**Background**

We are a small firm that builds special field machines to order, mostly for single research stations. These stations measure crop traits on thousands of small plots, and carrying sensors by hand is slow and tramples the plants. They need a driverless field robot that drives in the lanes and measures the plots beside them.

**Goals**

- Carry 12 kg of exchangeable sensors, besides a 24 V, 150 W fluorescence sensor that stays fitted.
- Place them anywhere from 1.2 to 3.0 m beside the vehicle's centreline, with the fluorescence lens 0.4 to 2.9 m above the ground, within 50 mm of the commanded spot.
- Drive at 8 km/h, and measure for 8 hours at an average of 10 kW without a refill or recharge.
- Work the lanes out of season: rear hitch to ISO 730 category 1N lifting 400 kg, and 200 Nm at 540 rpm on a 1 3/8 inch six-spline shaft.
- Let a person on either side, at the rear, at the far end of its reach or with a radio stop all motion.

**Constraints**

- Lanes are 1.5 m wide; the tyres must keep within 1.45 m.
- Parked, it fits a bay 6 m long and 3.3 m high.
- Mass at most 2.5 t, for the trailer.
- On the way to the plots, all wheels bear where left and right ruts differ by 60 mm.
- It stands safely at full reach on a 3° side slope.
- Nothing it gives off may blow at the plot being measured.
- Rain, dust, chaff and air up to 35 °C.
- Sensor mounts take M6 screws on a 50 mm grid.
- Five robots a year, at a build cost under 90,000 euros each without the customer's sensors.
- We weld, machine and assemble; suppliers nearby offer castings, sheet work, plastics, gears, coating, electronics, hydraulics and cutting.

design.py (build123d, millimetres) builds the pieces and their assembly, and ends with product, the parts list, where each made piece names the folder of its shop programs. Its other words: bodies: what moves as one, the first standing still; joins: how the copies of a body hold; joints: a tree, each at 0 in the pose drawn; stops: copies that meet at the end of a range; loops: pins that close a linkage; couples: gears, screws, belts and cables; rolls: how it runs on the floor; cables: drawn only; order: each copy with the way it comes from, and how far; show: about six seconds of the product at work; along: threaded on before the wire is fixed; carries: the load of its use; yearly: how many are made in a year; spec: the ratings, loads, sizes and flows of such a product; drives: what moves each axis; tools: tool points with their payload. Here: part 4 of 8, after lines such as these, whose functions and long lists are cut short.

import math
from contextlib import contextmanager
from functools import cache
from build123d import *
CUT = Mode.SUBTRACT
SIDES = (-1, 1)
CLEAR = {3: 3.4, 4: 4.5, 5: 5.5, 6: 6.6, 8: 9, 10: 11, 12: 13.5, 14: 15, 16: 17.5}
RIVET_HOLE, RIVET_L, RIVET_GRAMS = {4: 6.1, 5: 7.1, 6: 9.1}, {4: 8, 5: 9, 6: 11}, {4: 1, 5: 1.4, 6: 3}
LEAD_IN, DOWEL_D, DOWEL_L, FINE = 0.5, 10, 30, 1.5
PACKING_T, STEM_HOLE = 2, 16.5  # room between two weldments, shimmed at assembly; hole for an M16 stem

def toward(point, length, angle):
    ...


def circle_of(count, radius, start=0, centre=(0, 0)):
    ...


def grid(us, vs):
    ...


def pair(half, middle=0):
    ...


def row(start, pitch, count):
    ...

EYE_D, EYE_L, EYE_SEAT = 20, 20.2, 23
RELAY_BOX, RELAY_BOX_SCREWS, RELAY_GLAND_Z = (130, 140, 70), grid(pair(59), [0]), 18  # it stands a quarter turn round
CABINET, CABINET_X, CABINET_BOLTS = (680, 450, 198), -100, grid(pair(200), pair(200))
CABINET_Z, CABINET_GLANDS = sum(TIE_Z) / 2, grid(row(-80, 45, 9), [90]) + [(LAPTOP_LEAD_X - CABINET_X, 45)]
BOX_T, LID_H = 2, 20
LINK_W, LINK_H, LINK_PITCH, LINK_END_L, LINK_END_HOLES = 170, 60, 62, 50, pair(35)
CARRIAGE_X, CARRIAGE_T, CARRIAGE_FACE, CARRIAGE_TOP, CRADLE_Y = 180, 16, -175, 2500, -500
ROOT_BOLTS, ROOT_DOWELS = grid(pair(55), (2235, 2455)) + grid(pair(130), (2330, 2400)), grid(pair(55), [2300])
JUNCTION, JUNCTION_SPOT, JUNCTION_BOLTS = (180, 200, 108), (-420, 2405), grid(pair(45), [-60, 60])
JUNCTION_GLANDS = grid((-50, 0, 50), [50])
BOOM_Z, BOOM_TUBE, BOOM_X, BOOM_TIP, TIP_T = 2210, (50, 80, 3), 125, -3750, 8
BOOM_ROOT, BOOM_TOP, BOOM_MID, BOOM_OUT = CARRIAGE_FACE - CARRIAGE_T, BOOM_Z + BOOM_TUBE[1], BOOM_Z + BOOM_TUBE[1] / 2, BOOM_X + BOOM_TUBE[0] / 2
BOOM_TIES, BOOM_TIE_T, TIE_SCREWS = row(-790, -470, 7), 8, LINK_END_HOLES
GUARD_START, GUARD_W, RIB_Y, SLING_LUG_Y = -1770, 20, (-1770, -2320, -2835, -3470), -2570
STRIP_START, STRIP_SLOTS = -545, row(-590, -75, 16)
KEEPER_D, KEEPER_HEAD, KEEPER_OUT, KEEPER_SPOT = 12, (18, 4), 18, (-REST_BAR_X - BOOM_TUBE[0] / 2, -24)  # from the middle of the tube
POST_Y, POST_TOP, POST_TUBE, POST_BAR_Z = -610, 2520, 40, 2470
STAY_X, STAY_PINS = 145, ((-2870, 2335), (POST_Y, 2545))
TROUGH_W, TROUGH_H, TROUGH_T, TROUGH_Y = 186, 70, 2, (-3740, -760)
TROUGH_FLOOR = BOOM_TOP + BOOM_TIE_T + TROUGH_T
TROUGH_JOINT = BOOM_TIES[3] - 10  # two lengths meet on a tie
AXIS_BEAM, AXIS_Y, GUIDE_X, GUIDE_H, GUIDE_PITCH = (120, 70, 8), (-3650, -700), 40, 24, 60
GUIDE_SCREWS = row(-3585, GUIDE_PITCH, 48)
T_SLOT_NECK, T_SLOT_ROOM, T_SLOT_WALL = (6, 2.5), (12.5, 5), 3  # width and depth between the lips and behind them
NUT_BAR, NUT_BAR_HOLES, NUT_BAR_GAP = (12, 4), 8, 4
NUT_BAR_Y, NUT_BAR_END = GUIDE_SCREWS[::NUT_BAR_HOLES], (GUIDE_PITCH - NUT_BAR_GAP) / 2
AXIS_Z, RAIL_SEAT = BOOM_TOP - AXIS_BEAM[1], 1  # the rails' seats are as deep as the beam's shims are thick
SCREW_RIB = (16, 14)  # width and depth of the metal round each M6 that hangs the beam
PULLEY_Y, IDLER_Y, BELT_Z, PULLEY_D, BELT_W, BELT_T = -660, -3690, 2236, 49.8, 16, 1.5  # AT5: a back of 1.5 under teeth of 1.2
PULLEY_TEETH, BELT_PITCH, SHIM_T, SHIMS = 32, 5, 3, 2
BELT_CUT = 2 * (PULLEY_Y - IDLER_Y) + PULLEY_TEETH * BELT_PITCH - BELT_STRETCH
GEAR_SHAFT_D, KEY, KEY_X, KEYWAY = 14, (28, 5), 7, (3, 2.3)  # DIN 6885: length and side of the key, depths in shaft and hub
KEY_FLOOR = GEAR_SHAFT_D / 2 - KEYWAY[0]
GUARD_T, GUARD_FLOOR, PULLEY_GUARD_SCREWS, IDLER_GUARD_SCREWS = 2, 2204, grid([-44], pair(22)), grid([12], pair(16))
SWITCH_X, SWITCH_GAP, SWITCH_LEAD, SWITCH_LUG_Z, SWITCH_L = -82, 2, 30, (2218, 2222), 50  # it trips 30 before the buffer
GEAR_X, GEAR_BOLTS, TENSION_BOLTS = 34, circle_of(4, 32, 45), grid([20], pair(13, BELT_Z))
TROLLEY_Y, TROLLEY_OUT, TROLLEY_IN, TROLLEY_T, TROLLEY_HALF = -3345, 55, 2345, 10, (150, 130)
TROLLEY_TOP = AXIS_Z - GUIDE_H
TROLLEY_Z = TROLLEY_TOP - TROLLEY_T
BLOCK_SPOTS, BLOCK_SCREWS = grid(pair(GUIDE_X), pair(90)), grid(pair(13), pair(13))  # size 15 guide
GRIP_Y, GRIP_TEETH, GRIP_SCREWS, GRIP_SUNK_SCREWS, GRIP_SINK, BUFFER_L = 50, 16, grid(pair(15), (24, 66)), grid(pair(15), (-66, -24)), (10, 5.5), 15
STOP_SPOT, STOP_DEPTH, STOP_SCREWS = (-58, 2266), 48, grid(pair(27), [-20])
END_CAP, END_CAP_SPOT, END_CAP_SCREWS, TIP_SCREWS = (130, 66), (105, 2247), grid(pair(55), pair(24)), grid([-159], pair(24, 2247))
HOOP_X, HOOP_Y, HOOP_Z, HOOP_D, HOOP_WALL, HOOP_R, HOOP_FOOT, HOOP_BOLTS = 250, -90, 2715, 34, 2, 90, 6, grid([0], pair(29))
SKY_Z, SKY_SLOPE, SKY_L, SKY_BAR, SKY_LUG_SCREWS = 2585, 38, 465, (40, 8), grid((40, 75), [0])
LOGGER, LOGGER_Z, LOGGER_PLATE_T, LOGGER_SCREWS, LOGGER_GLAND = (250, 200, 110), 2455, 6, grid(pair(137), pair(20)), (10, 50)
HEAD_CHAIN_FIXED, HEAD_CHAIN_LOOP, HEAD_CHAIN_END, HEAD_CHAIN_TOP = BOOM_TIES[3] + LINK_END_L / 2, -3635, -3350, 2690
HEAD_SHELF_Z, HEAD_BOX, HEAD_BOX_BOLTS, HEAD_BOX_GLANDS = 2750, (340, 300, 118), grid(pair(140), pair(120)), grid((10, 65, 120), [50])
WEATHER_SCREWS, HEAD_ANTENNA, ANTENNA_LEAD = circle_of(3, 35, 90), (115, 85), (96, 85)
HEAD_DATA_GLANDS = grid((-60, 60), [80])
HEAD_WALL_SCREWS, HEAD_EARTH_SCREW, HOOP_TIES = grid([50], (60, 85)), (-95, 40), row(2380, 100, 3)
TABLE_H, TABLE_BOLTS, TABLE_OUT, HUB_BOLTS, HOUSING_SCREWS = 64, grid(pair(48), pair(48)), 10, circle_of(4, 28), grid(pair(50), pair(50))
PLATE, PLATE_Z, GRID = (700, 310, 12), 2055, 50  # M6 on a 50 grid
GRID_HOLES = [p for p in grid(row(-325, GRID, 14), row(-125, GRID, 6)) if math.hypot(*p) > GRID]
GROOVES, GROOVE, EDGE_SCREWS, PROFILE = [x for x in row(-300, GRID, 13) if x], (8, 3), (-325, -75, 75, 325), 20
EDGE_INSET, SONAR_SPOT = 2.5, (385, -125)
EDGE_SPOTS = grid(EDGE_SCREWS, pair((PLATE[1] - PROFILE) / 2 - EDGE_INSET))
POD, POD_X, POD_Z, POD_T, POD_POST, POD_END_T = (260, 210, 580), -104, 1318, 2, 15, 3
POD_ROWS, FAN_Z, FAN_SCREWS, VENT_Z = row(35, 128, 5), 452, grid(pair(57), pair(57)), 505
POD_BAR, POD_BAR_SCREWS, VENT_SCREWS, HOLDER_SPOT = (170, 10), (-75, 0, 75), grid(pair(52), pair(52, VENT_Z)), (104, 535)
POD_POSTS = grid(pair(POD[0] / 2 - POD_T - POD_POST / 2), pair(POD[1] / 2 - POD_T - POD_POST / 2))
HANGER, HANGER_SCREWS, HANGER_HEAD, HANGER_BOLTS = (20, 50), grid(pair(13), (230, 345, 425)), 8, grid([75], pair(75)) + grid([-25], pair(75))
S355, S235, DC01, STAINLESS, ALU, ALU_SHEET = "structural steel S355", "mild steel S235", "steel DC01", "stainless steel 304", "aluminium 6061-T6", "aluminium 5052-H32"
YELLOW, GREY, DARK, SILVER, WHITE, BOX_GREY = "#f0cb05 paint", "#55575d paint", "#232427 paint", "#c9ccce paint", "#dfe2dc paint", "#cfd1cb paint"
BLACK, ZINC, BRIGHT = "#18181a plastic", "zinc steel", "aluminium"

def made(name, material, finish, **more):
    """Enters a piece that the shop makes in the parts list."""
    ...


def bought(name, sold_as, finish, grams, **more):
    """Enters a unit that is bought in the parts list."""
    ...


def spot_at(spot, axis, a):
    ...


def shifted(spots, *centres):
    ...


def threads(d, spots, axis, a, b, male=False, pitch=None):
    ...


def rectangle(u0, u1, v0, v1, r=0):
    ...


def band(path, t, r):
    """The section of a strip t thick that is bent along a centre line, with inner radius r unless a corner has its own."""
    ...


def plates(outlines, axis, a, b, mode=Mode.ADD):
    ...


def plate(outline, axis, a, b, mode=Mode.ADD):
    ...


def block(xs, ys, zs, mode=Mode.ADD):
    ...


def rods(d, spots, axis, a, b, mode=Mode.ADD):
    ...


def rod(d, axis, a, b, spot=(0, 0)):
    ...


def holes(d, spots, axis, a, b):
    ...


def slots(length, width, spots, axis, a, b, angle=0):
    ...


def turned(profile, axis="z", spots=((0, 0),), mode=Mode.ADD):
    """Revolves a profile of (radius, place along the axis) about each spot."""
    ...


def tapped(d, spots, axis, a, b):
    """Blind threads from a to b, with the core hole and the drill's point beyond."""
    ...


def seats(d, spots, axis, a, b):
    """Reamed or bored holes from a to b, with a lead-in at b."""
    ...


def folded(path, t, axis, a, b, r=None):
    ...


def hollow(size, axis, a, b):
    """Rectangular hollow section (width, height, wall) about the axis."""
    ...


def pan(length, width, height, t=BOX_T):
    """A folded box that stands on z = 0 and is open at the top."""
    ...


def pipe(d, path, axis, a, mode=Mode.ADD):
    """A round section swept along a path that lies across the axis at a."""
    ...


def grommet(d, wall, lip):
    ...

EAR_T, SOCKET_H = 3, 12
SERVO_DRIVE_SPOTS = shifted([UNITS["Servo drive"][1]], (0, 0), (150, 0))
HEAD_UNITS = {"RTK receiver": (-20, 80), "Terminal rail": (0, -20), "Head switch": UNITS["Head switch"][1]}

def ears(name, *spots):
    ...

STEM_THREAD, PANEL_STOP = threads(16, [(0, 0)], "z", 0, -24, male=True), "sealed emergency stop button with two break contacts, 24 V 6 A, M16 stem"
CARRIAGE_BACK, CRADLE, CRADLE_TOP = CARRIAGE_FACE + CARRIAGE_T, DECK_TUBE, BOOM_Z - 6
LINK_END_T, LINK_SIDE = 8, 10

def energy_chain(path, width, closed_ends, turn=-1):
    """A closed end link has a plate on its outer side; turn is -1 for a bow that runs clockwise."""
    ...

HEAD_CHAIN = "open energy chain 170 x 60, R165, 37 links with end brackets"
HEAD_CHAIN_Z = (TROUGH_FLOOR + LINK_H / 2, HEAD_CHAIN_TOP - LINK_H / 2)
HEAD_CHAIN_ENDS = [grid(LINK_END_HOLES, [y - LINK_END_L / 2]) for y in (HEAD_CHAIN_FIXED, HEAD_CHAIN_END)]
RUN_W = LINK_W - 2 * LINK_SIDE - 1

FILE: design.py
@bought("Head chain run", HEAD_CHAIN, BLACK, 3000, material="PA6-GF30")
def make_head_chain_run():
    with BuildPart() as p:
        energy_chain([(HEAD_CHAIN_FIXED, HEAD_CHAIN_Z[0]), (HEAD_CHAIN_LOOP - LINK_PITCH, HEAD_CHAIN_Z[0])], RUN_W, [0])
        holes(CLEAR[6], HEAD_CHAIN_ENDS[0], "z", TROUGH_FLOOR, TROUGH_FLOOR + LINK_END_T)
    return p.part


@bought("Head chain bow", HEAD_CHAIN, BLACK, 2000, material="PA6-GF30")
def make_head_chain_bow():
    low, high = HEAD_CHAIN_Z[0] + 0.5, HEAD_CHAIN_Z[1]
    r = (high - low) / 2
    with BuildPart() as p:
        energy_chain([(HEAD_CHAIN_LOOP + 20, low), (HEAD_CHAIN_LOOP - r, low, r), (HEAD_CHAIN_LOOP - r, high, r), (HEAD_CHAIN_END, high)], LINK_W, [1])
        block(pair(LINK_W / 2 - LINK_SIDE), (HEAD_CHAIN_LOOP - 2 * r, HEAD_CHAIN_END), (TROUGH_FLOOR, low + LINK_H / 2), CUT)
        holes(CLEAR[6], HEAD_CHAIN_ENDS[1], "z", HEAD_CHAIN_TOP - LINK_END_T, HEAD_CHAIN_TOP)
    return p.part


# ---- Boxes: a folded pan, and a lid that laps over it and is screwed to two of its walls.
# The sealant that shuts the slits in their corners is left out
LID_PLAY, LID_LIFT, LID_DROP, FOAM_T, FOAM_W = 0.4, 3, 9, 4.5, 6  # the box's edge squeezes the foam by a third
FOAM = f"self-adhesive EPDM foam gasket {FOAM_W} x {FOAM_T}"


def lid_screws(size):
    return grid(pair(size[0] / 2 - 45), [size[2] - LID_DROP])


def box_body(size):
    pan(*size)
    for s in SIDES:
        holes(RIVET_HOLE[4], lid_screws(size), "y", s * size[1] / 2, s * (size[1] / 2 - BOX_T))


def box_lid(size):
    """Drawn open side up, as it is folded."""
    length, width = (v + 2 * (BOX_T + LID_PLAY) for v in size[:2])
    pan(length, width, LID_H)
    holes(CLEAR[4], [(x, BOX_T + LID_LIFT + LID_DROP) for x, _ in lid_screws(size)], "y", *pair(width / 2))


def gasket(size):
    """Sticks under the lid, into its bends, and covers the whole edge of the box."""
    with BuildPart() as p:
        block(pair(size[0] / 2), pair(size[1] / 2), (-FOAM_T, 0))
        chamfer(p.edges().group_by(Axis.Z)[-1], 1.5)
        block(pair(size[0] / 2 - FOAM_W), pair(size[1] / 2 - FOAM_W), (-FOAM_T, 0), CUT)
    return p.part


@bought("Cabinet gasket", f"{FOAM}, for the cabinet", "black rubber", 12, material="foam")
def make_cabinet_gasket():
    return gasket(CABINET)


@bought("Junction gasket", f"{FOAM}, for the junction box", "black rubber", 4, material="foam")
def make_junction_gasket():
    return gasket(JUNCTION)


@bought("Relay gasket", f"{FOAM}, for the relay box", "black rubber", 3, material="foam")
def make_relay_gasket():
    return gasket(RELAY_BOX)


@bought("Instrument gasket", f"{FOAM}, for the instrument box", "black rubber", 7, material="foam")
def make_instrument_gasket():
    return gasket(HEAD_BOX)


CABINET_UNITS = ("Distributor", "Boom controller", "Converter", "Measuring computer", "Ethernet switch")
CABINET_EARS = [spot for name in CABINET_UNITS for spot in ears(name)] + ears("Servo drive", *SERVO_DRIVE_SPOTS)
HEAD_EARS = [ear for name, spot in HEAD_UNITS.items() for ear in ears(name, spot)]
CABINET_FIXINGS = shifted(CABINET_BOLTS, (-CABINET_X, 0))


@made("Cabinet", ALU_SHEET, "#565a56 paint")
def make_cabinet():
    """Its y points to the ground once it hangs on the mast."""
    with BuildPart() as p:
        box_body(CABINET)
        holes(CLEAR[8], CABINET_FIXINGS, "z", 0, BOX_T)
        holes(CLEAR[4], CABINET_EARS, "z", 0, BOX_T)
        holes(STEM_HOLE, CABINET_GLANDS, "y", CABINET[1] / 2 - BOX_T, CABINET[1] / 2)
    return p.part


@made("Cabinet lid", ALU_SHEET, BOX_GREY)
def make_cabinet_lid():
    with BuildPart() as p:
        box_lid(CABINET)
    return p.part


@made("Junction box", ALU_SHEET, BOX_GREY)
def make_junction_box():
    with BuildPart() as p:
        box_body(JUNCTION)
        holes(CLEAR[6], JUNCTION_BOLTS, "z", 0, BOX_T)
        holes(CLEAR[4], ears("Terminal rail"), "z", 0, BOX_T)
        holes(STEM_HOLE, JUNCTION_GLANDS, "y", *pair(JUNCTION[1] / 2))
    return p.part


@made("Junction lid", ALU_SHEET, BOX_GREY)
def make_junction_lid():
    with BuildPart() as p:
        box_lid(JUNCTION)
    return p.part


@made("Instrument box", ALU_SHEET, WHITE)
def make_instrument_box():
    with BuildPart() as p:
        box_body(HEAD_BOX)
        holes(CLEAR[6], HEAD_BOX_BOLTS, "z", 0, BOX_T)
        holes(CLEAR[4], HEAD_EARS, "z", 0, BOX_T)
        holes(STEM_HOLE, HEAD_BOX_GLANDS, "x", HEAD_BOX[0] / 2 - BOX_T, HEAD_BOX[0] / 2)
        holes(STEM_HOLE, [LOGGER_GLAND], "x", BOX_T - HEAD_BOX[0] / 2, -HEAD_BOX[0] / 2)
        holes(STEM_HOLE, HEAD_DATA_GLANDS, "y", HEAD_BOX[1] / 2 - BOX_T, HEAD_BOX[1] / 2)
        holes(CLEAR[4], HEAD_WALL_SCREWS, "y", BOX_T - HEAD_BOX[1] / 2, -HEAD_BOX[1] / 2)
        holes(CLEAR[4], [HEAD_EARTH_SCREW], "x", HEAD_BOX[0] / 2 - BOX_T, HEAD_BOX[0] / 2)
    return p.part


@made("Instrument lid", ALU_SHEET, WHITE)
def make_instrument_lid():
    with BuildPart() as p:
        box_lid(HEAD_BOX)
        holes(CLEAR[5], [(x, -y) for x, y in WEATHER_SCREWS], "z", 0, BOX_T)
        holes(STEM_HOLE, [(0, 0), (HEAD_ANTENNA[0], -HEAD_ANTENNA[1])], "z", 0, BOX_T)
        holes(4.5, [(ANTENNA_LEAD[0], -ANTENNA_LEAD[1])], "z", 0, BOX_T)
    return p.part


@bought("Weather transmitter", "ultrasonic weather transmitter 115 x 300 with radiation shield and sealing foot, 24 V 1 W", "#efefe8 plastic", 650, threads=threads(5, WEATHER_SCREWS, "z", 0, 12))
def make_weather_transmitter():
    discs = [corner for z in row(117, 22, 5) for corner in ((30, z + 8), (53, z), (58, z), (56, z + 8), (30, z + 17))]
    with BuildPart() as p:
        turned([(0, 0), (52, 0), (57, 40), (57, 107), (30, 111), *discs, (30, 231), (58, 225), (58, 257, 6), (0, 273)])
        turned([(0, 245), (6, 245), (6, 307, 5), (0, 307)], spots=circle_of(3, 50, -45))
        holes(5, WEATHER_SCREWS, "z", 0, 12)
    return p.part


# ---- Boom
BOOM_END = BOOM_TIP + TIP_T


@made("Boom tube", S355, YELLOW)
def make_boom_tube():
    with BuildPart() as p:
        hollow(BOOM_TUBE, "y", BOOM_END, BOOM_ROOT)
        holes(KEEPER_D + 0.2, [KEEPER_SPOT], "x", *pair(BOOM_TUBE[0] / 2))
    return p.part


@made("Boom flange", S355, YELLOW)
def make_boom_flange():
    t = (BOOM_ROOT, CARRIAGE_FACE)
    with BuildPart() as p:
        plate(rectangle(*pair(CARRIAGE_X - 15), BOOM_Z - 10, CARRIAGE_TOP - 15, 10), "y", *t)
        holes(16, ROOT_BOLTS, "y", *t)
        seats(DOWEL_D, ROOT_DOWELS, "y", *t)
        slots(150, 70, [(0, 2380)], "y", *t)
    return p.part


@made("Root plate", S355, YELLOW)
def make_root_plate():
    """Closes the boom's root from below and lies on the cradle; notched for the trolley's motor."""
    side, front = BOOM_OUT - 10, POST_Y - 5
    with BuildPart() as p:
        plate([(-side, BOOM_ROOT), (side, BOOM_ROOT), (side, front), (99, front), (99, -435, 10), (25, -435, 10), (25, front), (-side, front)], "z", CRADLE_TOP, BOOM_Z)
    return p.part


@made("Boom tie", S235, YELLOW)
def make_boom_tie():
    with BuildPart() as p:
        block(pair(BOOM_X + 10), pair(20), (0, BOOM_TIE_T))
        holes(CLEAR[6], grid(TIE_SCREWS, [0]), "z", 0, BOOM_TIE_T)
    return p.part


@made("Tip plate", S355, YELLOW)
def make_tip_plate():
    side, t = BOOM_OUT + GUARD_W, (BOOM_TIP, BOOM_END)
    with BuildPart() as p:
        plate([(-side, BOOM_Z), (-side, BOOM_TOP - 2), (side, BOOM_TOP - 2), (side, BOOM_Z)], "y", *t)
        holes(CLEAR[8], TENSION_BOLTS, "y", *t)
        holes(4, shifted(STOP_SCREWS, STOP_SPOT) + shifted(END_CAP_SCREWS, END_CAP_SPOT) + TIP_SCREWS, "y", *t)
    return p.part


@made("End cap", DC01, YELLOW)
def make_end_cap():
    with BuildPart() as p:
        plate(rectangle(*pair(END_CAP[0] / 2), *pair(END_CAP[1] / 2), 3), "y", -3, 0)
        holes(CLEAR[4], END_CAP_SCREWS, "y", -3, 0)
    return p.part


@made("Side guard", DC01, YELLOW)
def make_side_guard():
    """A shallow channel on the outer half of each boom tube."""
    t, half = 2, BOOM_TUBE[1] / 2 - 7
    with BuildPart() as p:
        folded([(0, -half), (GUARD_W - t / 2, -half), (GUARD_W - t / 2, half), (0, half)], t, "y", *pair((GUARD_START - BOOM_END) / 2))
    return p.part


RIB_T = 8


@made("Boom rib", S235, YELLOW)
def make_boom_rib():
    half, clear = BOOM_TUBE[1] / 2, BOOM_TUBE[1] / 2 - 6
    with BuildPart() as p:
        plate([(GUARD_W, -clear - 4), (GUARD_W + 14, -clear - 4, 5), (GUARD_W + 14, half + 12, 8), (-44, half + 12), (-44, half), (GUARD_W, half)], "y", *pair(RIB_T / 2))
    return p.part


@made("Sling lug", S235, YELLOW)
def make_sling_lug():
    with BuildPart() as p:
        plate([(0, -42), (40, -42, 16), (40, 50, 16), (0, 50)], "y", *pair(RIB_T / 2))
        slots(62, 16, [(21, 4)], "y", *pair(RIB_T / 2), 90)
    return p.part


@made("Cable strip", S235, "#45464a paint")
def make_cable_strip():
    """A slotted strip for cable ties along the inner half of each boom tube."""
    middle = (STRIP_START + GUARD_START) / 2
    with BuildPart() as p:
        block(pair(2), (GUARD_START + RIB_T - middle, STRIP_START - middle), pair(25))
        slots(45, 10, grid([y - middle for y in STRIP_SLOTS], [0]), "x", *pair(2))
        holes(2 * KEEPER_D, shifted([KEEPER_SPOT], (-middle, 0)), "x", *pair(2))
    return p.part


@made("Boom keeper", S355, YELLOW)
def make_boom_keeper():
    """A headed pin for the rest's hook, welded into both walls of the tube"""
    r, (head_d, head), length = KEEPER_D / 2, KEEPER_HEAD, BOOM_TUBE[0] + KEEPER_OUT
    with BuildPart() as p:
        turned([(0, -length), (r - 1, -length), (r, 1 - length), (r, 0), (head_d / 2, 0), (head_d / 2, head - LEAD_IN), (head_d / 2 - LEAD_IN, head), (0, head)])
    return p.part


STAY_LUG_T, STAY_HOLE = 8, 12.2


@made("Stay lug", S355, YELLOW)
def make_stay_lug():
    y, z = STAY_PINS[0]
    with BuildPart() as p:
        plate([(y - 130, BOOM_TOP), (y - 130, BOOM_TOP + 6), (y + 20, z + 30, 15), (y + 20, BOOM_TOP)], "x", *pair(STAY_LUG_T / 2))
        holes(STAY_HOLE, [STAY_PINS[0]], "x", *pair(STAY_LUG_T / 2))
    return p.part


POST_X, POST_SECTION = STAY_X - STAY_LUG_T - POST_TUBE / 2, (POST_TUBE, POST_TUBE, 3)


@made("Stay post", S355, YELLOW)
def make_stay_post():
    with BuildPart() as p:
        hollow(POST_SECTION, "z", BOOM_TOP, POST_TOP)
    return p.part


@made("Post gusset", S355, YELLOW)
def make_post_gusset():
    """Stiffens the post fore and aft; its head takes the stay."""
    y, z = STAY_PINS[1]
    with BuildPart() as p:
        plate([(y - 28, BOOM_TOP), (y - 20, z + 20, 15), (y + 20, z + 20, 15), (y + 125, BOOM_TOP)], "x", *pair(STAY_LUG_T / 2))
        holes(STAY_HOLE, [STAY_PINS[1]], "x", *pair(STAY_LUG_T / 2))
        slots(90, 22, [(y + 55, BOOM_TOP + 70)], "x", *pair(STAY_LUG_T / 2), 100)
    return p.part

@made("Post bar", S235, YELLOW)
def make_post_bar():
    with BuildPart() as p:
        rod(34, "x", *pair(POST_X - POST_TUBE / 2))
        holes(30, [(0, 0)], "x", *pair(POST_X - POST_TUBE / 2))
    return p.part


STAY_L, STAY_EYE = math.dist(*STAY_PINS), 12
STAY_ANGLE = math.degrees(math.atan2(STAY_PINS[1][1] - STAY_PINS[0][1], STAY_PINS[1][0] - STAY_PINS[0][0]))


@bought("Stay", "stainless wire stay 8 with turnbuckle and two eye ends", "#6f7270 paint", 1100, material="stainless steel 316")
def make_stay():
    with BuildPart() as p:
        turned([(0, 10), (5, 10), (5, 70), (9, 75), (9, 220), (5, 225), (5, 290), (8, 295), (8, 370), (4, 380), (4, STAY_L - 70), (5, STAY_L - 65), (5, STAY_L - 10), (0, STAY_L - 10)], "y")
        rods(30, grid((0, STAY_L), [0]), "x", *pair(STAY_EYE / 2))
        holes(STAY_HOLE, grid((0, STAY_L), [0]), "x", *pair(STAY_EYE / 2))
    return p.part


def trough(a, b):
    side, t = (TROUGH_W - TROUGH_T) / 2, TROUGH_T
    folded([(-side, TROUGH_H), (-side, t / 2), (side, t / 2), (side, TROUGH_H)], t, "y", a, b)
    holes(CLEAR[6], grid(TIE_SCREWS, [y for y in BOOM_TIES if a < y < b]), "z", 0, t)


@made("Inner trough", ALU_SHEET, BRIGHT)
def make_inner_trough():
    with BuildPart() as p:
        trough(TROUGH_JOINT, TROUGH_Y[1])
    return p.part


@made("Outer trough", ALU_SHEET, BRIGHT)
def make_outer_trough():
    with BuildPart() as p:
        trough(TROUGH_Y[0], TROUGH_JOINT - 0.5)
    return p.part


# ---- Trolley axis
def cut_corners(half_x, half_z, cut):
    """A rectangle with bevelled corners, anticlockwise from its lower right."""
    half = [(half_x - cut, -half_z), (half_x, cut - half_z), (half_x, half_z - cut), (half_x - cut, half_z)]
    return half + [(-x, -z) for x, z in half]


def axis_section():
    """Outline and hollow of the beam; each seat has a T-slot, a ridge between them gives each rail its shoulder, and two ribs under the top take the screws."""
    (width, height, wall), ridge = AXIS_BEAM, GUIDE_X - GUIDE_W / 2
    body = shifted(cut_corners(width / 2, (height - RAIL_SEAT) / 2, 2), (0, RAIL_SEAT / 2))
    seat, low = RAIL_SEAT - height / 2, -height / 2
    hollow_corners, roof, rib = cut_corners(width / 2 - wall / 2, height / 2 - wall, 4), height / 2 - wall, height / 2 - SCREW_RIB[1]
    ribs = [(x + s * SCREW_RIB[0] / 2, z) for x in TIE_SCREWS[::-1] for s, z in ((1, roof), (1, rib), (-1, rib), (-1, roof))]
    neck, room, lip = T_SLOT_NECK[0] / 2, T_SLOT_ROOM[0] / 2, seat + T_SLOT_NECK[1]
    back, floor = lip + T_SLOT_ROOM[1], wall - height / 2
    flank = [(room, back), (room, lip), (neck, lip), (neck, seat)]
    slot = [(-x, z) for x, z in flank[::-1]] + flank
    rear, front = grid(pair(GUIDE_X), [0])
    underside = shifted(slot, rear) + rectangle(*pair(ridge), seat, low) + shifted(slot, front)
    slot_walls = shifted(rectangle(*pair(room + T_SLOT_WALL), floor, back + T_SLOT_WALL), rear, front)
    return body + underside, hollow_corners[:4] + ribs + hollow_corners[4:] + slot_walls


@made("Axis beam", "aluminium 6063-T6", "#55565a paint")
def make_axis_beam():
    """Stock linear-axis profile to EN 12020-2, bare on the rails' seats and in their slots; the belt comes back through it."""
    (outline, inside), height = axis_section(), AXIS_BEAM[1]
    with BuildPart() as p:
        plate(outline, "y", *AXIS_Y)
        plate(inside, "y", *AXIS_Y, CUT)
        holes(6, grid(TIE_SCREWS, BOOM_TIES), "z", 0, height / 2)
    return p.part


@made("Nut bar", S355, ZINC)
def make_nut_bar():
    """Drawn about its first thread. It slides in the beam's T-slot to meet the rail's holes, and the screws clamp the lips between bar and rail."""
    (width, thickness), screw_y = NUT_BAR, row(0, GUIDE_PITCH, NUT_BAR_HOLES)
    with BuildPart() as p:
        block(pair(width / 2), (-NUT_BAR_END, screw_y[-1] + NUT_BAR_END), (0, thickness))
        holes(4, grid([0], screw_y), "z", 0, thickness)
    return p.part


@made("Beam shim", STAINLESS, "stainless steel")
def make_beam_shim():
    """Picked for each tie, so that the screws don't bend the beam to the weldment."""
    with BuildPart() as p:
        block(pair(44), pair(20), (-RAIL_SEAT, 0))
        holes(CLEAR[6], grid(TIE_SCREWS, [0]), "z", -RAIL_SEAT, 0)
    return p.part


GUIDE, GUIDE_W, GUIDE_SEAT = "profile rail guide size 15 x 2940 with two wiper-sealed blocks", 15, 9.5
RAIL_SECTION = [(7.5, 0), (7.5, -5), (5.5, -7), (5.5, -9), (7.5, -11), (7.5, -GUIDE_W)]


@bought("Guide rail", GUIDE, "steel", 4200, material="steel C45")
def make_guide_rail():
    spots = grid([0], GUIDE_SCREWS)
    with BuildPart() as p:
        plate(RAIL_SECTION + [(-x, z) for x, z in RAIL_SECTION[::-1]], "y", AXIS_Y[0] + 5, AXIS_Y[1] - 5)
        holes(CLEAR[4], spots, "z", -GUIDE_W, 0)
        holes(7.5, spots, "z", -GUIDE_W, -GUIDE_SEAT)
    return p.part


@bought("Guide block", GUIDE, "steel", 180, material="steel C45", threads=threads(4, BLOCK_SCREWS, "z", -GUIDE_H, 7 - GUIDE_H))
def make_guide_block():
    room = [(x + 0.03, z - 0.03 * (z == -GUIDE_W)) for x, z in RAIL_SECTION]
    with BuildPart() as p:
        block(pair(17), pair(30), (-GUIDE_H, -4.3))
        plate(room + [(-x, z) for x, z in room[::-1]], "y", *pair(30), CUT)
        holes(4, BLOCK_SCREWS, "z", -GUIDE_H, 7 - GUIDE_H)
    return p.part


ANGLE_LEG, ANGLE_T, ANGLE_SCREWS = 90, 7, (-35, 10)


@made("Motor angle", S235, YELLOW)
def make_motor_angle():
    """Drawn about its heel; it hangs under the first tie, turned over."""
    shaft = (0, BOOM_TOP - BELT_Z)
    with BuildPart() as p:
        plate([(0, 0), (ANGLE_LEG, 0), (ANGLE_LEG, ANGLE_T), (ANGLE_T, ANGLE_T), (ANGLE_T, ANGLE_LEG), (0, ANGLE_LEG)], "y", *pair(35))
        holes(24, [shaft], "x", 0, ANGLE_T)
        holes(CLEAR[5], shifted(GEAR_BOLTS, shaft), "x", 0, ANGLE_T)
        holes(6, [(GEAR_X - x, 0) for x in ANGLE_SCREWS], "z", 0, ANGLE_T)
        holes(4, [(GEAR_X - x, y) for x, y in PULLEY_GUARD_SCREWS], "z", 0, ANGLE_T)
    return p.part


@made("Pulley guard", DC01, DARK)
def make_pulley_guard():
    """Shuts the nip of the belt from below and from the side."""
    top = BOOM_TOP - ANGLE_T
    with BuildPart() as p:
        folded([(-54, top - GUARD_T / 2), (-15, top - GUARD_T / 2), (-15, GUARD_FLOOR), (GEAR_X - ANGLE_T - 3, GUARD_FLOOR)], GUARD_T, "y", *pair(38))
        holes(CLEAR[4], PULLEY_GUARD_SCREWS, "z", top - GUARD_T, top)
        holes(CLEAR[8], [(ANGLE_SCREWS[0], 0)], "z", top - GUARD_T, top)
    return p.part


@made("Motor tie", S235, YELLOW)
def make_motor_tie():
    with BuildPart() as p:
        block(pair(BOOM_X + 10), pair(20), (0, BOOM_TIE_T))
        holes(CLEAR[6], grid(ANGLE_SCREWS, [0]), "z", 0, BOOM_TIE_T)
    return p.part


SERVO = "brushless servo motor 48 V 400 W, 1.27 Nm, with brake, multi-turn encoder and angle planetary gear 20:1 with keyed shaft"


@bought("Trolley motor", SERVO, DARK, 3000, material=ALU, threads=threads(5, GEAR_BOLTS, "x", GEAR_X, GEAR_X + 10))
def make_trolley_motor():
    with BuildPart() as p:
        plate(rectangle(*pair(31), *pair(30), 4), "x", GEAR_X, GEAR_X + 62)
        plate(rectangle(*pair(30, GEAR_X + 31), *pair(29), 6), "y", 31, 210)
        rod(23.9, "x", GEAR_X - 4, GEAR_X)
        rods(18, grid([GEAR_X + 31], (150, 185)), "z", 29, 45)
        holes(14.1, [(0, 0)], "x", GEAR_X - 4, GEAR_X + 30)
        holes(5, GEAR_BOLTS, "x", GEAR_X, GEAR_X + 10)
    return p.part


@bought("Trolley motor shaft", SERVO, "steel", 100, material="steel C45")
def make_trolley_motor_shaft():
    with BuildPart() as p:
        rod(GEAR_SHAFT_D, "x", -10, GEAR_X + 29.8)
        slots(*KEY, [(KEY_X, 0)], "z", KEY_FLOOR, GEAR_SHAFT_D / 2)
    return p.part


@bought("Parallel key", f"parallel key DIN 6885 A {KEY[1]} x {KEY[1]} x {KEY[0]}", "steel", 5, material="steel C45")
def make_parallel_key():
    """The brake's 25 Nm press it with 78 MPa; the set screw on its back only keeps the pulley in line."""
    with BuildPart() as p:
        with BuildSketch():
            SlotOverall(*KEY)
        extrude(amount=KEY[1])
    return p.part


PULLEY_HUB = 17


@bought("Belt pulley", "timing pulley AT5, 32 teeth, for a belt of 16, steel, bore 14 H7 with keyway DIN 6885", "blackened steel", 340, material="steel C45", threads=threads(5, [(PULLEY_HUB, 0)], "z", GEAR_SHAFT_D / 2 + KEYWAY[1], 16))
def make_belt_pulley():
    r, w = PULLEY_D / 2, BELT_W / 2 + 0.5
    with BuildPart() as p:
        turned([(7.01, -w - 1.5), (28, -w - 1.5), (28, -w), (r, -w), (r, w), (28, w), (28, w + 1.5), (16, w + 1.5), (16, 23), (7.01, 23)], "x")
        plates([[toward((0, 0), reach, a + da) for reach, da in ((r - 1.1, -2.8), (r + 1, -4.6), (r + 1, 4.6), (r - 1.1, 2.8))] for a in row(0, 360 / PULLEY_TEETH, PULLEY_TEETH)], "x", -w, w, CUT)
        block((-w - 1.5, 23), pair(KEY[1] / 2 + 0.01), (0, GEAR_SHAFT_D / 2 + KEYWAY[1]), CUT)
        holes(5, [(PULLEY_HUB, 0)], "z", 0, 16)
    return p.part


@bought("Belt idler", "flanged belt idler 50 x 20 with sealed needle bearing", BRIGHT, 110, material=ALU)
def make_belt_idler():
    a, b = 0.2, EYE_L - 0.2
    with BuildPart() as p:
        turned([(EYE_D / 2, a), (28, a), (28, a + 1.4), (PULLEY_D / 2, a + 1.4), (PULLEY_D / 2, b - 1.4), (28, b - 1.4), (28, b), (EYE_D / 2, b)])
    return p.part


@bought("Belt", f"steel-cord toothed belt 16 AT5, cut to {BELT_CUT}", "black rubber", 350, material="TPU")
def make_belt():
    """Both ends lie in the clamp; its back is drawn as one plain loop, without the teeth on its inside"""
    with BuildPart() as p:
        for d, mode in ((PULLEY_D + 2 * BELT_T, Mode.ADD), (PULLEY_D, CUT)):
            plate(rectangle(IDLER_Y - d / 2, PULLEY_Y + d / 2, *pair(d / 2), d / 2), "x", *pair(BELT_W / 2), mode)
    return p.part


@made("Idler block", ALU, BRIGHT)
def make_idler_block():
    """Its screws draw it against the shims on the tip plate and so stretch the belt; each shim less tightens it by 270 N more."""
    face, end = EYE_L / 2, BOOM_END + SHIMS * SHIM_T - IDLER_Y
    with BuildPart() as p:
        block((face, face + 20), (end, 20), pair(24))
        holes(16, [(0, 0)], "x", face, face + 20)
        holes(4, IDLER_GUARD_SCREWS, "x", face, face + 20)
        tapped(8, shifted(TENSION_BOLTS, (0, -BELT_Z)), "y", end, end + 24)
    return p.part


@made("Belt shim", STAINLESS, "stainless steel")
def make_belt_shim():
    """Slotted, so that it comes out with the screws only eased."""
    with BuildPart() as p:
        block((2, 30), (0, SHIM_T), pair(24, BELT_Z))
        slots(40, CLEAR[8], shifted(TENSION_BOLTS, (20 - CLEAR[8] / 2, 0)), "y", 0, SHIM_T)
    return p.part


IDLER_BACK = EYE_L / 2 + 20


@made("Idler guard", DC01, DARK)
def make_idler_guard():
    x, floor = IDLER_BACK + GUARD_T / 2, GUARD_FLOOR - BELT_Z
    with BuildPart() as p:
        folded([(x, 24), (x, floor), (-40, floor)], GUARD_T, "y", *pair(32))
        holes(CLEAR[16], [(0, 0)], "x", IDLER_BACK, IDLER_BACK + GUARD_T)
        holes(CLEAR[4], IDLER_GUARD_SCREWS, "x", IDLER_BACK, IDLER_BACK + GUARD_T)
    return p.part


STOP_LUG_T, BUFFER_SPOT = 6, (-BOOM_X, TROLLEY_Z + 5)


@made("Stop lug", S235, YELLOW)
def make_stop_lug():
    with BuildPart() as p:
        plate([(-BOOM_X - 24, BOOM_Z), (-BOOM_X + 24, BOOM_Z), (-BOOM_X + 24, TROLLEY_Z - 8, 5), (-BOOM_X - 24, TROLLEY_Z - 8, 5)], "y", *pair(STOP_LUG_T / 2))
        holes(6, [BUFFER_SPOT], "y", *pair(STOP_LUG_T / 2))
    return p.part


@made("Switch lug", S235, YELLOW)
def make_switch_lug():
    with BuildPart() as p:
        block((BOOM_TUBE[0] / 2 - BOOM_X, SWITCH_X + 13), pair(14), SWITCH_LUG_Z)
        holes(8.4, [(SWITCH_X, 0)], "z", *SWITCH_LUG_Z)
    return p.part


@bought("Buffer", "rubber buffer 20 x 15 with M6 stud", "black rubber", 12, threads=threads(6, [(0, 0)], "z", 0, -10, male=True))
def make_buffer():
    with BuildPart() as p:
        turned([(0, -10), (3, -10), (3, 0), (10, 0), (10, BUFFER_L, 2), (0, BUFFER_L)])
    return p.part


@bought("Limit switch", "inductive limit switch M8 x 1, 24 V, 4 mm range on all metals", "nickel", 20, threads=threads(8, [(0, 0)], "z", 4, SWITCH_L - 8, True, 1))
def make_limit_switch():
    """Looks down on the trolley plate, which passes under it; two nuts set the gap."""
    with BuildPart() as p:
        turned([(0, 0), (3.4, 0), (3.4, 4), (4, 4), (4, SWITCH_L - 8), (3.2, SWITCH_L - 8), (3.2, SWITCH_L), (0, SWITCH_L)])
    return p.part


STOP_SOLD = "emergency stop button with two break contacts in a housing, 24 V 6 A"


@bought("Stop housing", STOP_SOLD, "#e8b414 plastic", 260)
def make_stop_housing():
    with BuildPart() as p:
        plate(rectangle(*pair(37), *pair(33), 8), "y", -STOP_DEPTH, 0)
        holes(CLEAR[4], STOP_SCREWS, "y", -6, 0)
        holes(8, STOP_SCREWS, "y", -STOP_DEPTH, -6)
    return p.part


@bought("Stop button", STOP_SOLD, "#c8433a plastic", 30)
def make_stop_button():
    with BuildPart() as p:
        turned([(r, -STOP_DEPTH - y, *rest) for r, y, *rest in ((0, 0), (15, 0), (15, 22), (21, 24), (21, 38, 6), (0, 42))], "y")
    return p.part


# ---- Trolley; its origin lies on the platform's axis
HOOP_FEET = grid(pair(HOOP_X), [HOOP_Y])
GRIP_SPOTS = shifted(GRIP_SCREWS, (0, GRIP_Y))
SEAT_TOP, SEAT_GROOVE = BELT_Z - PULLEY_D / 2, BELT_T - 0.15
GRIP_HALF, TOOTH, TOOTH_R = GRIP_TEETH * BELT_PITCH, (BELT_W + 4, 3.6, 1.3), 1.5
CLAMP_TEETH = row(BELT_PITCH / 2 - GRIP_HALF, BELT_PITCH, 2 * GRIP_TEETH)


@made("Trolley plate", ALU, "#77787a paint")
def make_trolley_plate():
    (x, y), wing = TROLLEY_HALF, HOOP_X + 32
    half = [(x, y, 10), (x, HOOP_Y + 70, 20), (wing, HOOP_Y + 44, 10), (wing, HOOP_Y - 44, 10), (x + 10, -y)]
    with BuildPart() as p:
        plate(half + [(-u, *rest) for u, *rest in half[::-1]], "z", 0, TROLLEY_T)
        holes(CLEAR[4], shifted(BLOCK_SCREWS, *BLOCK_SPOTS), "z", 0, TROLLEY_T)
        holes(CLEAR[5], GRIP_SPOTS + TABLE_BOLTS, "z", 0, TROLLEY_T)
        holes(8, shifted(HOOP_BOLTS, *HOOP_FEET), "z", 0, TROLLEY_T)
    return p.part


@made("Belt seat", ALU, BRIGHT)
def make_belt_seat():
    """The clamp comes down on its shoulders and squeezes the belt's back in the groove by a tenth."""
    with BuildPart() as p:
        block(pair(22), pair(GRIP_HALF), (TROLLEY_TOP, SEAT_TOP))
        block(pair(BELT_W / 2), pair(GRIP_HALF), (SEAT_TOP - SEAT_GROOVE, SEAT_TOP), CUT)
        holes(CLEAR[5], GRIP_SCREWS + GRIP_SUNK_SCREWS, "z", TROLLEY_TOP, SEAT_TOP)
        holes(GRIP_SINK[0], GRIP_SUNK_SCREWS, "z", TROLLEY_TOP, TROLLEY_TOP + GRIP_SINK[1])
    return p.part


@made("Belt clamp", STAINLESS, "stainless steel")
def make_belt_clamp():
    """Its grooves take sixteen whole teeth of each end of the belt, which bear 900 N."""
    length, width, depth = TOOTH
    with BuildPart() as p:
        plate(rectangle(*pair(22), *pair(GRIP_HALF + 2), 3), "z", 0, 6)
        plates([rectangle(*pair(length / 2), *pair(width / 2, y), TOOTH_R) for y in CLAMP_TEETH], "z", 0, depth, CUT)
        holes(5, GRIP_SCREWS + GRIP_SUNK_SCREWS, "z", 0, 6)
    return p.part


@made("Hoop", S235, YELLOW)
def make_hoop():
    foot = TROLLEY_TOP + HOOP_FOOT
    path = [(-HOOP_X, foot), (-HOOP_X, HOOP_Z, HOOP_R), (HOOP_X, HOOP_Z, HOOP_R), (HOOP_X, foot)]
    with BuildPart() as p:
        pipe(HOOP_D, path, "y", 0)
        pipe(HOOP_D - 2 * HOOP_WALL, path, "y", 0, CUT)
    return p.part


@made("Hoop foot", S235, YELLOW)
def make_hoop_foot():
    with BuildPart() as p:
        plate(rectangle(*pair(26), *pair(42), 8), "z", 0, HOOP_FOOT)
        holes(CLEAR[8], HOOP_BOLTS, "z", 0, HOOP_FOOT)
        holes(12.5, [(0, 0)], "z", 0, HOOP_FOOT)
    return p.part


@bought("Cable tie", "cable tie 200 x 4.8, UV-proof", BLACK, 1, material="PA6")
def make_cable_tie():
    """Round the hoop's leg and the leads beside it."""
    big, small, reach = HOOP_D / 2, 6, 42
    lean = math.degrees(math.acos((big - small) / reach))
    with BuildPart() as p:
        for t, mode in ((1.3, Mode.ADD), (0, CUT)):
            rods(2 * (big + t), [(0, 0)], "z", 0, 4.8, mode)
            rods(2 * (small + t), [(reach, 0)], "z", 0, 4.8, mode)
            plate([toward((x, 0), r + t, a) for x, r, a in ((0, big, lean), (reach, small, lean), (reach, small, -lean), (0, big, -lean))], "z", 0, 4.8, mode)
    return p.part


@bought("Tie mount", "self-adhesive cable tie mount 20 x 20", "#eeeeea plastic", 1, material="PA6")
def make_tie_mount():
    with BuildPart() as p:
        plate(rectangle(*pair(10), *pair(10), 2), "z", 0, 2)
        block(pair(5), pair(5), (2, 5))
        block(pair(5), pair(2.6), (2, 3.6), CUT)
    return p.part


@bought("Cable holder", "self-adhesive round cable holder 26", BLACK, 3, material="PA6")
def make_cable_holder():
    with BuildPart() as p:
        turned([(0, 0), (13, 0), (13, 5), (10, 9), (0, 9)])
        block(pair(2.5), pair(13), (3, 9), CUT)
    return p.part


HEAD_SHELF_T = 4


@made("Hoop saddle", S235, DARK)
def make_hoop_saddle():
    top = HEAD_SHELF_Z - HEAD_SHELF_T - HOOP_Z
    with BuildPart() as p:
        plate([(-70, top), (70, top), (70, top - 8), (26, 0), (-26, 0), (-70, top - 8)], "x", *pair(3))
        holes(HOOP_D + 0.2, [(0, 0)], "x", *pair(3))
    return p.part


@made("Head shelf", S235, "#4c4a40 paint")
def make_head_shelf():
    with BuildPart() as p:
        plate(rectangle(-HEAD_BOX[0] / 2, HEAD_BOX[0] / 2 + 35, *pair(HEAD_BOX[1] / 2), 5), "z", -HEAD_SHELF_T, 0)
        holes(CLEAR[6], HEAD_BOX_BOLTS, "z", -HEAD_SHELF_T, 0)
        holes(4, HEAD_EARS, "z", -HEAD_SHELF_T, 0)
    return p.part


@made("Chain bracket", S235, DARK)
def make_chain_bracket():
    t = (HEAD_CHAIN_TOP, HOOP_Z - HOOP_D / 2)
    with BuildPart() as p:
        plate(rectangle(*pair(LINK_W / 2), HOOP_Y - 20, HEAD_CHAIN_END - TROLLEY_Y, 5), "z", *t)
        holes(6, shifted(HEAD_CHAIN_ENDS[1], (0, -TROLLEY_Y)), "z", *t)
    return p.part


SKY_SCREWS, SKY_EAR_T, SKY_EYE, LOGGER_EAR_T, LOGGER_INLETS = (15, 45), 3, (-25, 8), 4, grid((-60, 70), [60])


@made("Sky arm lug", S235, YELLOW)
def make_sky_arm_lug():
    """Lies against the hoop's rear leg."""
    width, t = SKY_BAR
    with BuildPart() as p:
        plate(rectangle(-25, 90, *pair(width / 2), 4), "y", 0, t)
        holes(6, SKY_LUG_SCREWS, "y", 0, t)
    return p.part


@made("Sky arm", ALU, BRIGHT)
def make_sky_arm():
    """Holds the light sensor out of the head's shadow."""
    width, t = SKY_BAR
    with BuildPart() as p:
        plate(rectangle(-25, SKY_L, *pair(width / 2), 4), "y", 0, t)
        holes(CLEAR[6], SKY_LUG_SCREWS, "y", 0, t)
        holes(5, [(SKY_L - u, 0) for u in SKY_SCREWS], "y", 0, t)
    return p.part


SKY_EAR_HOLES = [toward((0, 0), u, -SKY_SLOPE) for u in SKY_SCREWS]


@bought("Sky light sensor", "quantum sensor for daylight on a levelling plate with side bracket", BRIGHT, 180, material=ALU)
def make_sky_light_sensor():
    """The origin lies at the arm's end."""
    with BuildPart() as p:
        plate([(-15, 22), (20, 22), (52, -25, 8), (30, -45, 8), (-15, -5, 8)], "y", -SKY_EAR_T, 0)
        plate(rectangle(-60, 20, -25, 40, 8), "z", 22, 26)
        turned([(0, 26), (12, 26), (12, 44, 6), (0, 50)], "z", [SKY_EYE])
        holes(CLEAR[5], SKY_EAR_HOLES, "y", -SKY_EAR_T, 0)
    return p.part


@made("Logger plate", S235, YELLOW)
def make_logger_plate():
    """Welded across the hoop's rear leg"""
    with BuildPart() as p:
        plate(rectangle(*pair(LOGGER[0] / 2 + 22), *pair(32), 6), "z", -LOGGER_PLATE_T, 0)
        holes(5, LOGGER_SCREWS, "z", -LOGGER_PLATE_T, 0)
    return p.part


@bought("Light logger", "data logger 24 V 2 W in a weatherproof case", WHITE, 1600)
def make_light_logger():
    length, width, height = LOGGER
    with BuildPart() as p:
        plate(rectangle(*pair(length / 2), *pair(width / 2), 8), "z", 0, height)
        plate(rectangle(*pair(length / 2 + 22), *pair(32), 6), "z", 0, LOGGER_EAR_T)
        holes(CLEAR[5], LOGGER_SCREWS, "z", 0, LOGGER_EAR_T)
        rods(16, LOGGER_INLETS, "y", -width / 2 - SOCKET_H, -width / 2)
    return p.part


TABLE = "rotary table with worm gear 50:1, sealed ring bearing, brushless servo 48 V 100 W with brake, encoder and home switch"
TABLE_Z = TROLLEY_Z - TABLE_H
HUB_H = TABLE_Z - TABLE_OUT - PLATE_Z - PLATE[2]


@bought("Rotary table", TABLE, DARK, 2600, material=ALU, threads=threads(5, TABLE_BOLTS, "z", TABLE_H, TABLE_H - 12) + threads(4, HOUSING_SCREWS, "z", 0, 10))
def make_rotary_table():
    with BuildPart() as p:
        plate(rectangle(*pair(60), *pair(60), 6), "z", 0, TABLE_H)
        plate(rectangle(*pair(21), 8, 50, 4), "y", -175, -60)
        turned([(0, 0), (42.05, 0), (42.05, 19.95), (48.05, 19.95), (48.05, 40.05), (0, 40.05)], mode=CUT)
        holes(5, TABLE_BOLTS, "z", TABLE_H - 12, TABLE_H)
        holes(4, HOUSING_SCREWS, "z", 0, 10)
    return p.part


@bought("Table output", TABLE, "steel", 900, material="steel C45", threads=threads(6, HUB_BOLTS, "z", -TABLE_OUT, 14 - TABLE_OUT))
def make_table_output():
    with BuildPart() as p:
        turned([(15, -TABLE_OUT), (42, -TABLE_OUT), (42, 20), (48, 20), (48, 40), (15, 40)])
        holes(6, HUB_BOLTS, "z", -TABLE_OUT, 14 - TABLE_OUT)
    return p.part


HOUSING, HOUSING_Y, HOUSING_HOLE, HOUSING_END_SCREWS = (144, 250, TABLE_H + BOX_T - 1), -58, (-102, 35), grid([55], (15, 52))


@made("Table housing", DC01, YELLOW)
def make_table_housing():
    with BuildPart() as p:
        pan(*HOUSING)
        holes(90, [(0, -HOUSING_Y)], "z", 0, BOX_T)
        holes(CLEAR[4], shifted(HOUSING_SCREWS, (0, -HOUSING_Y)), "z", 0, BOX_T)
        holes(18, [HOUSING_HOLE], "x", 0, HOUSING[0] / 2)
        holes(CLEAR[4], HOUSING_END_SCREWS, "y", -HOUSING[1] / 2, 0)
    return p.part


@bought("Small grommet", f"rubber grommet 18 for a wall of {BOX_T}", "black rubber", 2, material="rubber EPDM")
def make_small_grommet():
    return grommet(18, BOX_T, 1.2)


# ---- Platform
HUB_D, HUB_PILOT, PILOT_D = 80, 5, 29.94


@made("Platform hub", ALU, BRIGHT)
def make_platform_hub():
    """Its pilot enters the table's bore."""
    r, pilot, top = HUB_D / 2, PILOT_D / 2, HUB_H + HUB_PILOT
    with BuildPart() as p:
        turned([(0, 0), (r - LEAD_IN, 0), (r, LEAD_IN), (r, HUB_H - LEAD_IN), (r - LEAD_IN, HUB_H), (pilot, HUB_H), (pilot, top - LEAD_IN), (pilot - LEAD_IN, top), (0, top)])
        holes(CLEAR[6], HUB_BOLTS, "z", 0, HUB_H)
    return p.part


HUB_SINK, HUB_SINK_D = 6.5, 11


@made("Sensor plate", ALU, "#a9aca4 paint")
def make_sensor_plate():
    length, width, t = PLATE
    with BuildPart() as p:
        block(pair(length / 2), pair(width / 2), (0, t))
        plates([rectangle(*pair(GROOVE[0] / 2, x), *pair(width / 2)) for x in GROOVES], "z", 0, GROOVE[1], CUT)
        holes(6, GRID_HOLES, "z", 0, t)
        holes(5, EDGE_SPOTS, "z", 0, t)
        holes(CLEAR[6], HUB_BOLTS, "z", 0, t)
        holes(HUB_SINK_D, HUB_BOLTS, "z", 0, HUB_SINK)
    return p.part


EDGE_SECTION = [(y - PROFILE / 2, z) for y, z in ((0, 0), (PROFILE, 0), (PROFILE, PROFILE), (0, PROFILE), (0, 13), (2, 13), (2, 16), (6, 16), (6, 4), (2, 4), (2, 7), (0, 7))]


@made("Edge profile", "aluminium 6063-T6", BRIGHT)
def make_edge_profile():
    """A stock T-slot section; its slot faces outward."""
    with BuildPart() as p:
        plate(EDGE_SECTION, "x", *pair(PLATE[0] / 2))
        holes(CLEAR[5], grid(EDGE_SCREWS, [EDGE_INSET]), "z", 0, PROFILE)
    return p.part


SONAR_BOLTS = grid([275, 325], [SONAR_SPOT[1]])


@made("Sonar bracket", ALU_SHEET, BRIGHT)
def make_sonar_bracket():
    x, y = SONAR_SPOT
    with BuildPart() as p:
        plate([(262, y - 9), (262, y + 12), (x + 22, y + 26, 18), (x + 22, y - 26, 18), (PLATE[0] / 2 + 4, y - 26), (PLATE[0] / 2 + 4, y - 9)], "z", 0, 4)
        holes(CLEAR[6], SONAR_BOLTS, "z", 0, 4)
        holes(STEM_HOLE, [SONAR_SPOT], "z", 0, 4)
    return p.part


@bought("Canopy sensor", "ultrasonic canopy height sensor 24 V 1 W, M16 stem", "#1f9e86 plastic", 140, threads=STEM_THREAD)
def make_canopy_sensor():
    """Looks along +z, which points to the ground."""
    with BuildPart() as p:
        turned([(0, -70), (7, -70), (7, -24), (8, -24), (8, 0), (15, 0), (15, 28), (21, 32), (21, 58), (0, 58)])
    return p.part


HANGER_L, HANGER_TOP = PLATE_Z - HANGER_HEAD - POD_Z - 215, PLATE_Z - HANGER_HEAD


@made("Hanger", ALU, "#b9babb paint")
def make_hanger():
    with BuildPart() as p:
        block((0, HANGER[0]), pair(HANGER[1] / 2), (HANGER_TOP - POD_Z - HANGER_L, HANGER_TOP - POD_Z))
        holes(CLEAR[6], HANGER_SCREWS, "x", 0, HANGER[0])
    return p.part


@made("Hanger head", ALU, "#b9babb paint")
def make_hanger_head():
    with BuildPart() as p:
        plate(rectangle(-42, 92, *pair(100), 8), "z", -HANGER_HEAD, 0)
        holes(CLEAR[6], HANGER_BOLTS, "z", -HANGER_HEAD, 0)
    return p.part


@made("Hanger gusset", ALU, "#b9babb paint")
def make_hanger_gusset():
    root = HANGER[1] / 2
    with BuildPart() as p:
        plate([(root, 0), (root + 70, 0), (root + 70, -8), (root + 8, -85), (root, -85)], "x", *pair(4))
    return p.part


# The pod's origin lies under its middle
POD_IN = (POD[0] / 2 - POD_T, POD[1] / 2 - POD_T)
POD_FACE_SCREWS = grid(pair(POD_IN[0] - POD_POST / 2), POD_ROWS)
POD_SIDE_SCREWS = grid(pair(POD_IN[1] - POD_POST / 2), [z + 8 for z in POD_ROWS])
POD_BAR_Z = pair(POD[2] / 2 - POD_END_T - POD_BAR[1] / 2, POD[2] / 2)
POD_FACE_EDGE, POD_SIDE_EDGE = grid(POD_BAR_SCREWS, POD_BAR_Z), grid(POD_BAR_SCREWS, POD_BAR_Z[:1])
LENS_D = 36


@made("Pod post", ALU, BRIGHT)
def make_pod_post():
    low, high = POD_END_T, POD[2] - POD_END_T
    with BuildPart() as p:
        block(pair(POD_POST / 2), pair(POD_POST / 2), (low, high))
        holes(3, grid([0], POD_ROWS), "y", *pair(POD_POST / 2))
        holes(3, grid([0], [z + 8 for z in POD_ROWS]), "x", *pair(POD_POST / 2))
        tapped(4, [(0, 0)], "z", low, low + 10)
        tapped(4, [(0, 0)], "z", high, high - 10)
    return p.part


@made("Pod edge bar", ALU, BRIGHT)
def make_pod_edge_bar():
    """Stiffens a panel's edge between the posts."""
    length, side = POD_BAR
    with BuildPart() as p:
        block(pair(length / 2), pair(side / 2), (0, side))
        holes(3, grid(POD_BAR_SCREWS, [0]), "z", 0, side)
    return p.part


def pod_end():
    block(pair(POD_IN[0]), pair(POD_IN[1]), (0, POD_END_T))
    holes(CLEAR[4], POD_POSTS, "z", 0, POD_END_T)


@made("Pod floor", ALU_SHEET, "#8c9478 paint")
def make_pod_floor():
    with BuildPart() as p:
        pod_end()
        holes(LENS_D + 2, [(0, 0)], "z", 0, POD_END_T)
        holes(11, grid(row(-90, 30, 7), (-82, -55, 55, 82)), "z", 0, POD_END_T)
    return p.part


@made("Pod roof", ALU_SHEET, WHITE)
def make_pod_roof():
    with BuildPart() as p:
        pod_end()
        holes(STEM_HOLE, POD_GLANDS + POD_SOCKETS, "z", 0, POD_END_T)
    return p.part


POD_GLANDS, POD_SOCKETS = [(85, -65), (55, -40)], grid((-10, 30), [-70])


@bought("Pod socket", "sealed service socket M16 with screw cap", BLACK, 30, threads=threads(16, [(0, 0)], "z", 0, -20, male=True))
def make_pod_socket():
    with BuildPart() as p:
        turned([(0, -20), (8, -20), (8, 0), (13, 0), (13, 8), (10, 8), (10, 14), (12, 14), (12, 44, 4), (0, 44)])
    return p.part

@made("Pod face", ALU_SHEET, WHITE)
def make_pod_face():
    t = pair(POD_T / 2)
    with BuildPart() as p:
        block(pair(POD[0] / 2), t, (0, POD[2]))
        holes(CLEAR[3], POD_FACE_SCREWS + POD_FACE_EDGE, "y", *t)
        holes(104, [(0, FAN_Z)], "y", *t)
        holes(CLEAR[4], shifted(FAN_SCREWS, (0, FAN_Z)), "y", *t)
    return p.part


def pod_side():
    block(pair(POD_T / 2), pair(POD_IN[1]), (0, POD[2]))
    holes(CLEAR[3], POD_SIDE_SCREWS + POD_SIDE_EDGE, "x", *pair(POD_T / 2))


@made("Pod side", ALU_SHEET, WHITE)
def make_pod_side():
    with BuildPart() as p:
        pod_side()
    return p.part


@made("Pod hanger side", ALU_SHEET, WHITE)
def make_pod_hanger_side():
    """Has a round vent behind the hanger."""
    with BuildPart() as p:
        pod_side()
        holes(CLEAR[6], HANGER_SCREWS, "x", *pair(POD_T / 2))
        holes(CLEAR[4], VENT_SCREWS, "x", *pair(POD_T / 2))
        for dz in row(-48, 12, 9):
            slots(2 * math.sqrt(60**2 - dz**2), 8, [(0, VENT_Z + dz)], "x", *pair(POD_T / 2))
    return p.part


@bought("Vent filter", "mesh filter in a frame for a 120 mm opening", "#3a3c3e plastic", 25)
def make_vent_filter():
    """Its mesh is left out"""
    with BuildPart() as p:
        plate(rectangle(*pair(60), *pair(60, VENT_Z), 6), "x", -3, 0)
        holes(112, [(0, VENT_Z)], "x", -3, 0)
        holes(CLEAR[4], VENT_SCREWS, "x", -3, 0)
    return p.part


@bought("Fluorescence unit", "active chlorophyll fluorescence sensor 24 V 150 W with two cameras and spectrometer", "#26282b paint", 5600, material=ALU, threads=threads(6, HANGER_SCREWS, "x", POD_IN[0], POD_IN[0] - 14))
def make_fluorescence_unit():
    with BuildPart() as p:
        plate(rectangle(-90, POD_IN[0], *pair(62), 6), "z", 190, 440)
        turned([(0, -22), (LENS_D / 2 - 3, -22), (LENS_D / 2 - 3, -30), (LENS_D / 2, -30), (LENS_D / 2, 30), (48, 60), (48, 190), (0, 190)])
        holes(6, HANGER_SCREWS, "x", POD_IN[0] - 14, POD_IN[0])
    return p.part


@bought("Pod fan", "fan 24 V 6 W, 120 mm, on a heat sink, with finger guard", BLACK, 330)
def make_pod_fan():
    with BuildPart() as p:
        plate(rectangle(*pair(64), *pair(64), 4), "z", 0, 5)
        plate(rectangle(*pair(52), *pair(60), 8), "z", 5, 72)
        turned([(18, 72), (18, 50), (49, 50), (49, 72)], mode=CUT)
        turned([(32, 68), (35, 68), (35, 72), (32, 72)])
        plates([band([toward((0, 0), -55, a), toward((0, 0), 55, a)], 4, 0) for a in (45,)], "z", 68, 72)
        plates([band([toward((0, 0), -55, a), toward((0, 0), 55, a)], 4, 0) for a in (135,)], "z", 68, 72)
        holes(CLEAR[4], FAN_SCREWS, "z", 0, 5)
    return p.part


# ---- How it goes together: each call enters its copies' places, their body, their joins and one step of the order
PLACES, BODIES, JOINS, ORDER = {}, {"chassis": []}, [], []
NOW = {"body": "chassis", "steps": ORDER}
HERE = Location()
X, Y, Z = Vector(1, 0, 0), Vector(0, 1, 0), Vector(0, 0, 1)


def on(body):
    NOW["body"] = body


def step(copies, way, travel, **how):
    NOW["steps"].append({"put": copies, **({"from": [round(v, 6) for v in way], "travel": travel} if way else {}), **how})


def enter(name, *places):
    first = len(PLACES.setdefault(name, [])) + 1
    PLACES[name] += places
    copies = [f"{name}-{first + k}" for k in range(len(places))]
    BODIES.setdefault(NOW["body"], []).extend(copies)
    return copies


def join(kind, some, others):
    JOINS.extend([a, b, kind] for a in some for b in others)


def put(name, places, way=Z, weld=(), travel=300, **how):
    copies = enter(name, *(places if isinstance(places, list) else [places]))
    step(copies, way, travel, **how)
    join("weld", copies, weld)
    return copies


def put_unit(parts, way, travel=300):
    """The parts of one bought unit, each as (name, place, body), go in together."""
    body, copies = NOW["body"], []
    for name, place, its_body in parts:
        on(its_body)
        copies += enter(name, place)
    on(body)
    step(copies, way, travel)
    return copies


@contextmanager
def aside(name, way, travel=500, **how):
    """What is built apart and then put in as one."""
    outer, NOW["steps"] = NOW["steps"], []
    yield
    outer.append({"group": name, "steps": NOW["steps"]})
    NOW["steps"] = outer
    step([f"@{name}"], way, travel, **how)


def facing(spot, axis, a, sign=1):
    """A place on a face, with its z along the axis."""
    return Plane(spot_at(spot, axis, a), x_dir=spot_at((1, 0), axis, 0), z_dir=spot_at((0, 0), axis, sign)).location


def outward(place):
    return Plane(place).z_dir


def fasten(name, spots, axis, a, sign, at=HERE, travel=45, **how):
    places = [at * facing(spot, axis, a, sign) for spot in spots]
    return put(name, places, None if how else outward(places[0]), travel=travel, **how)
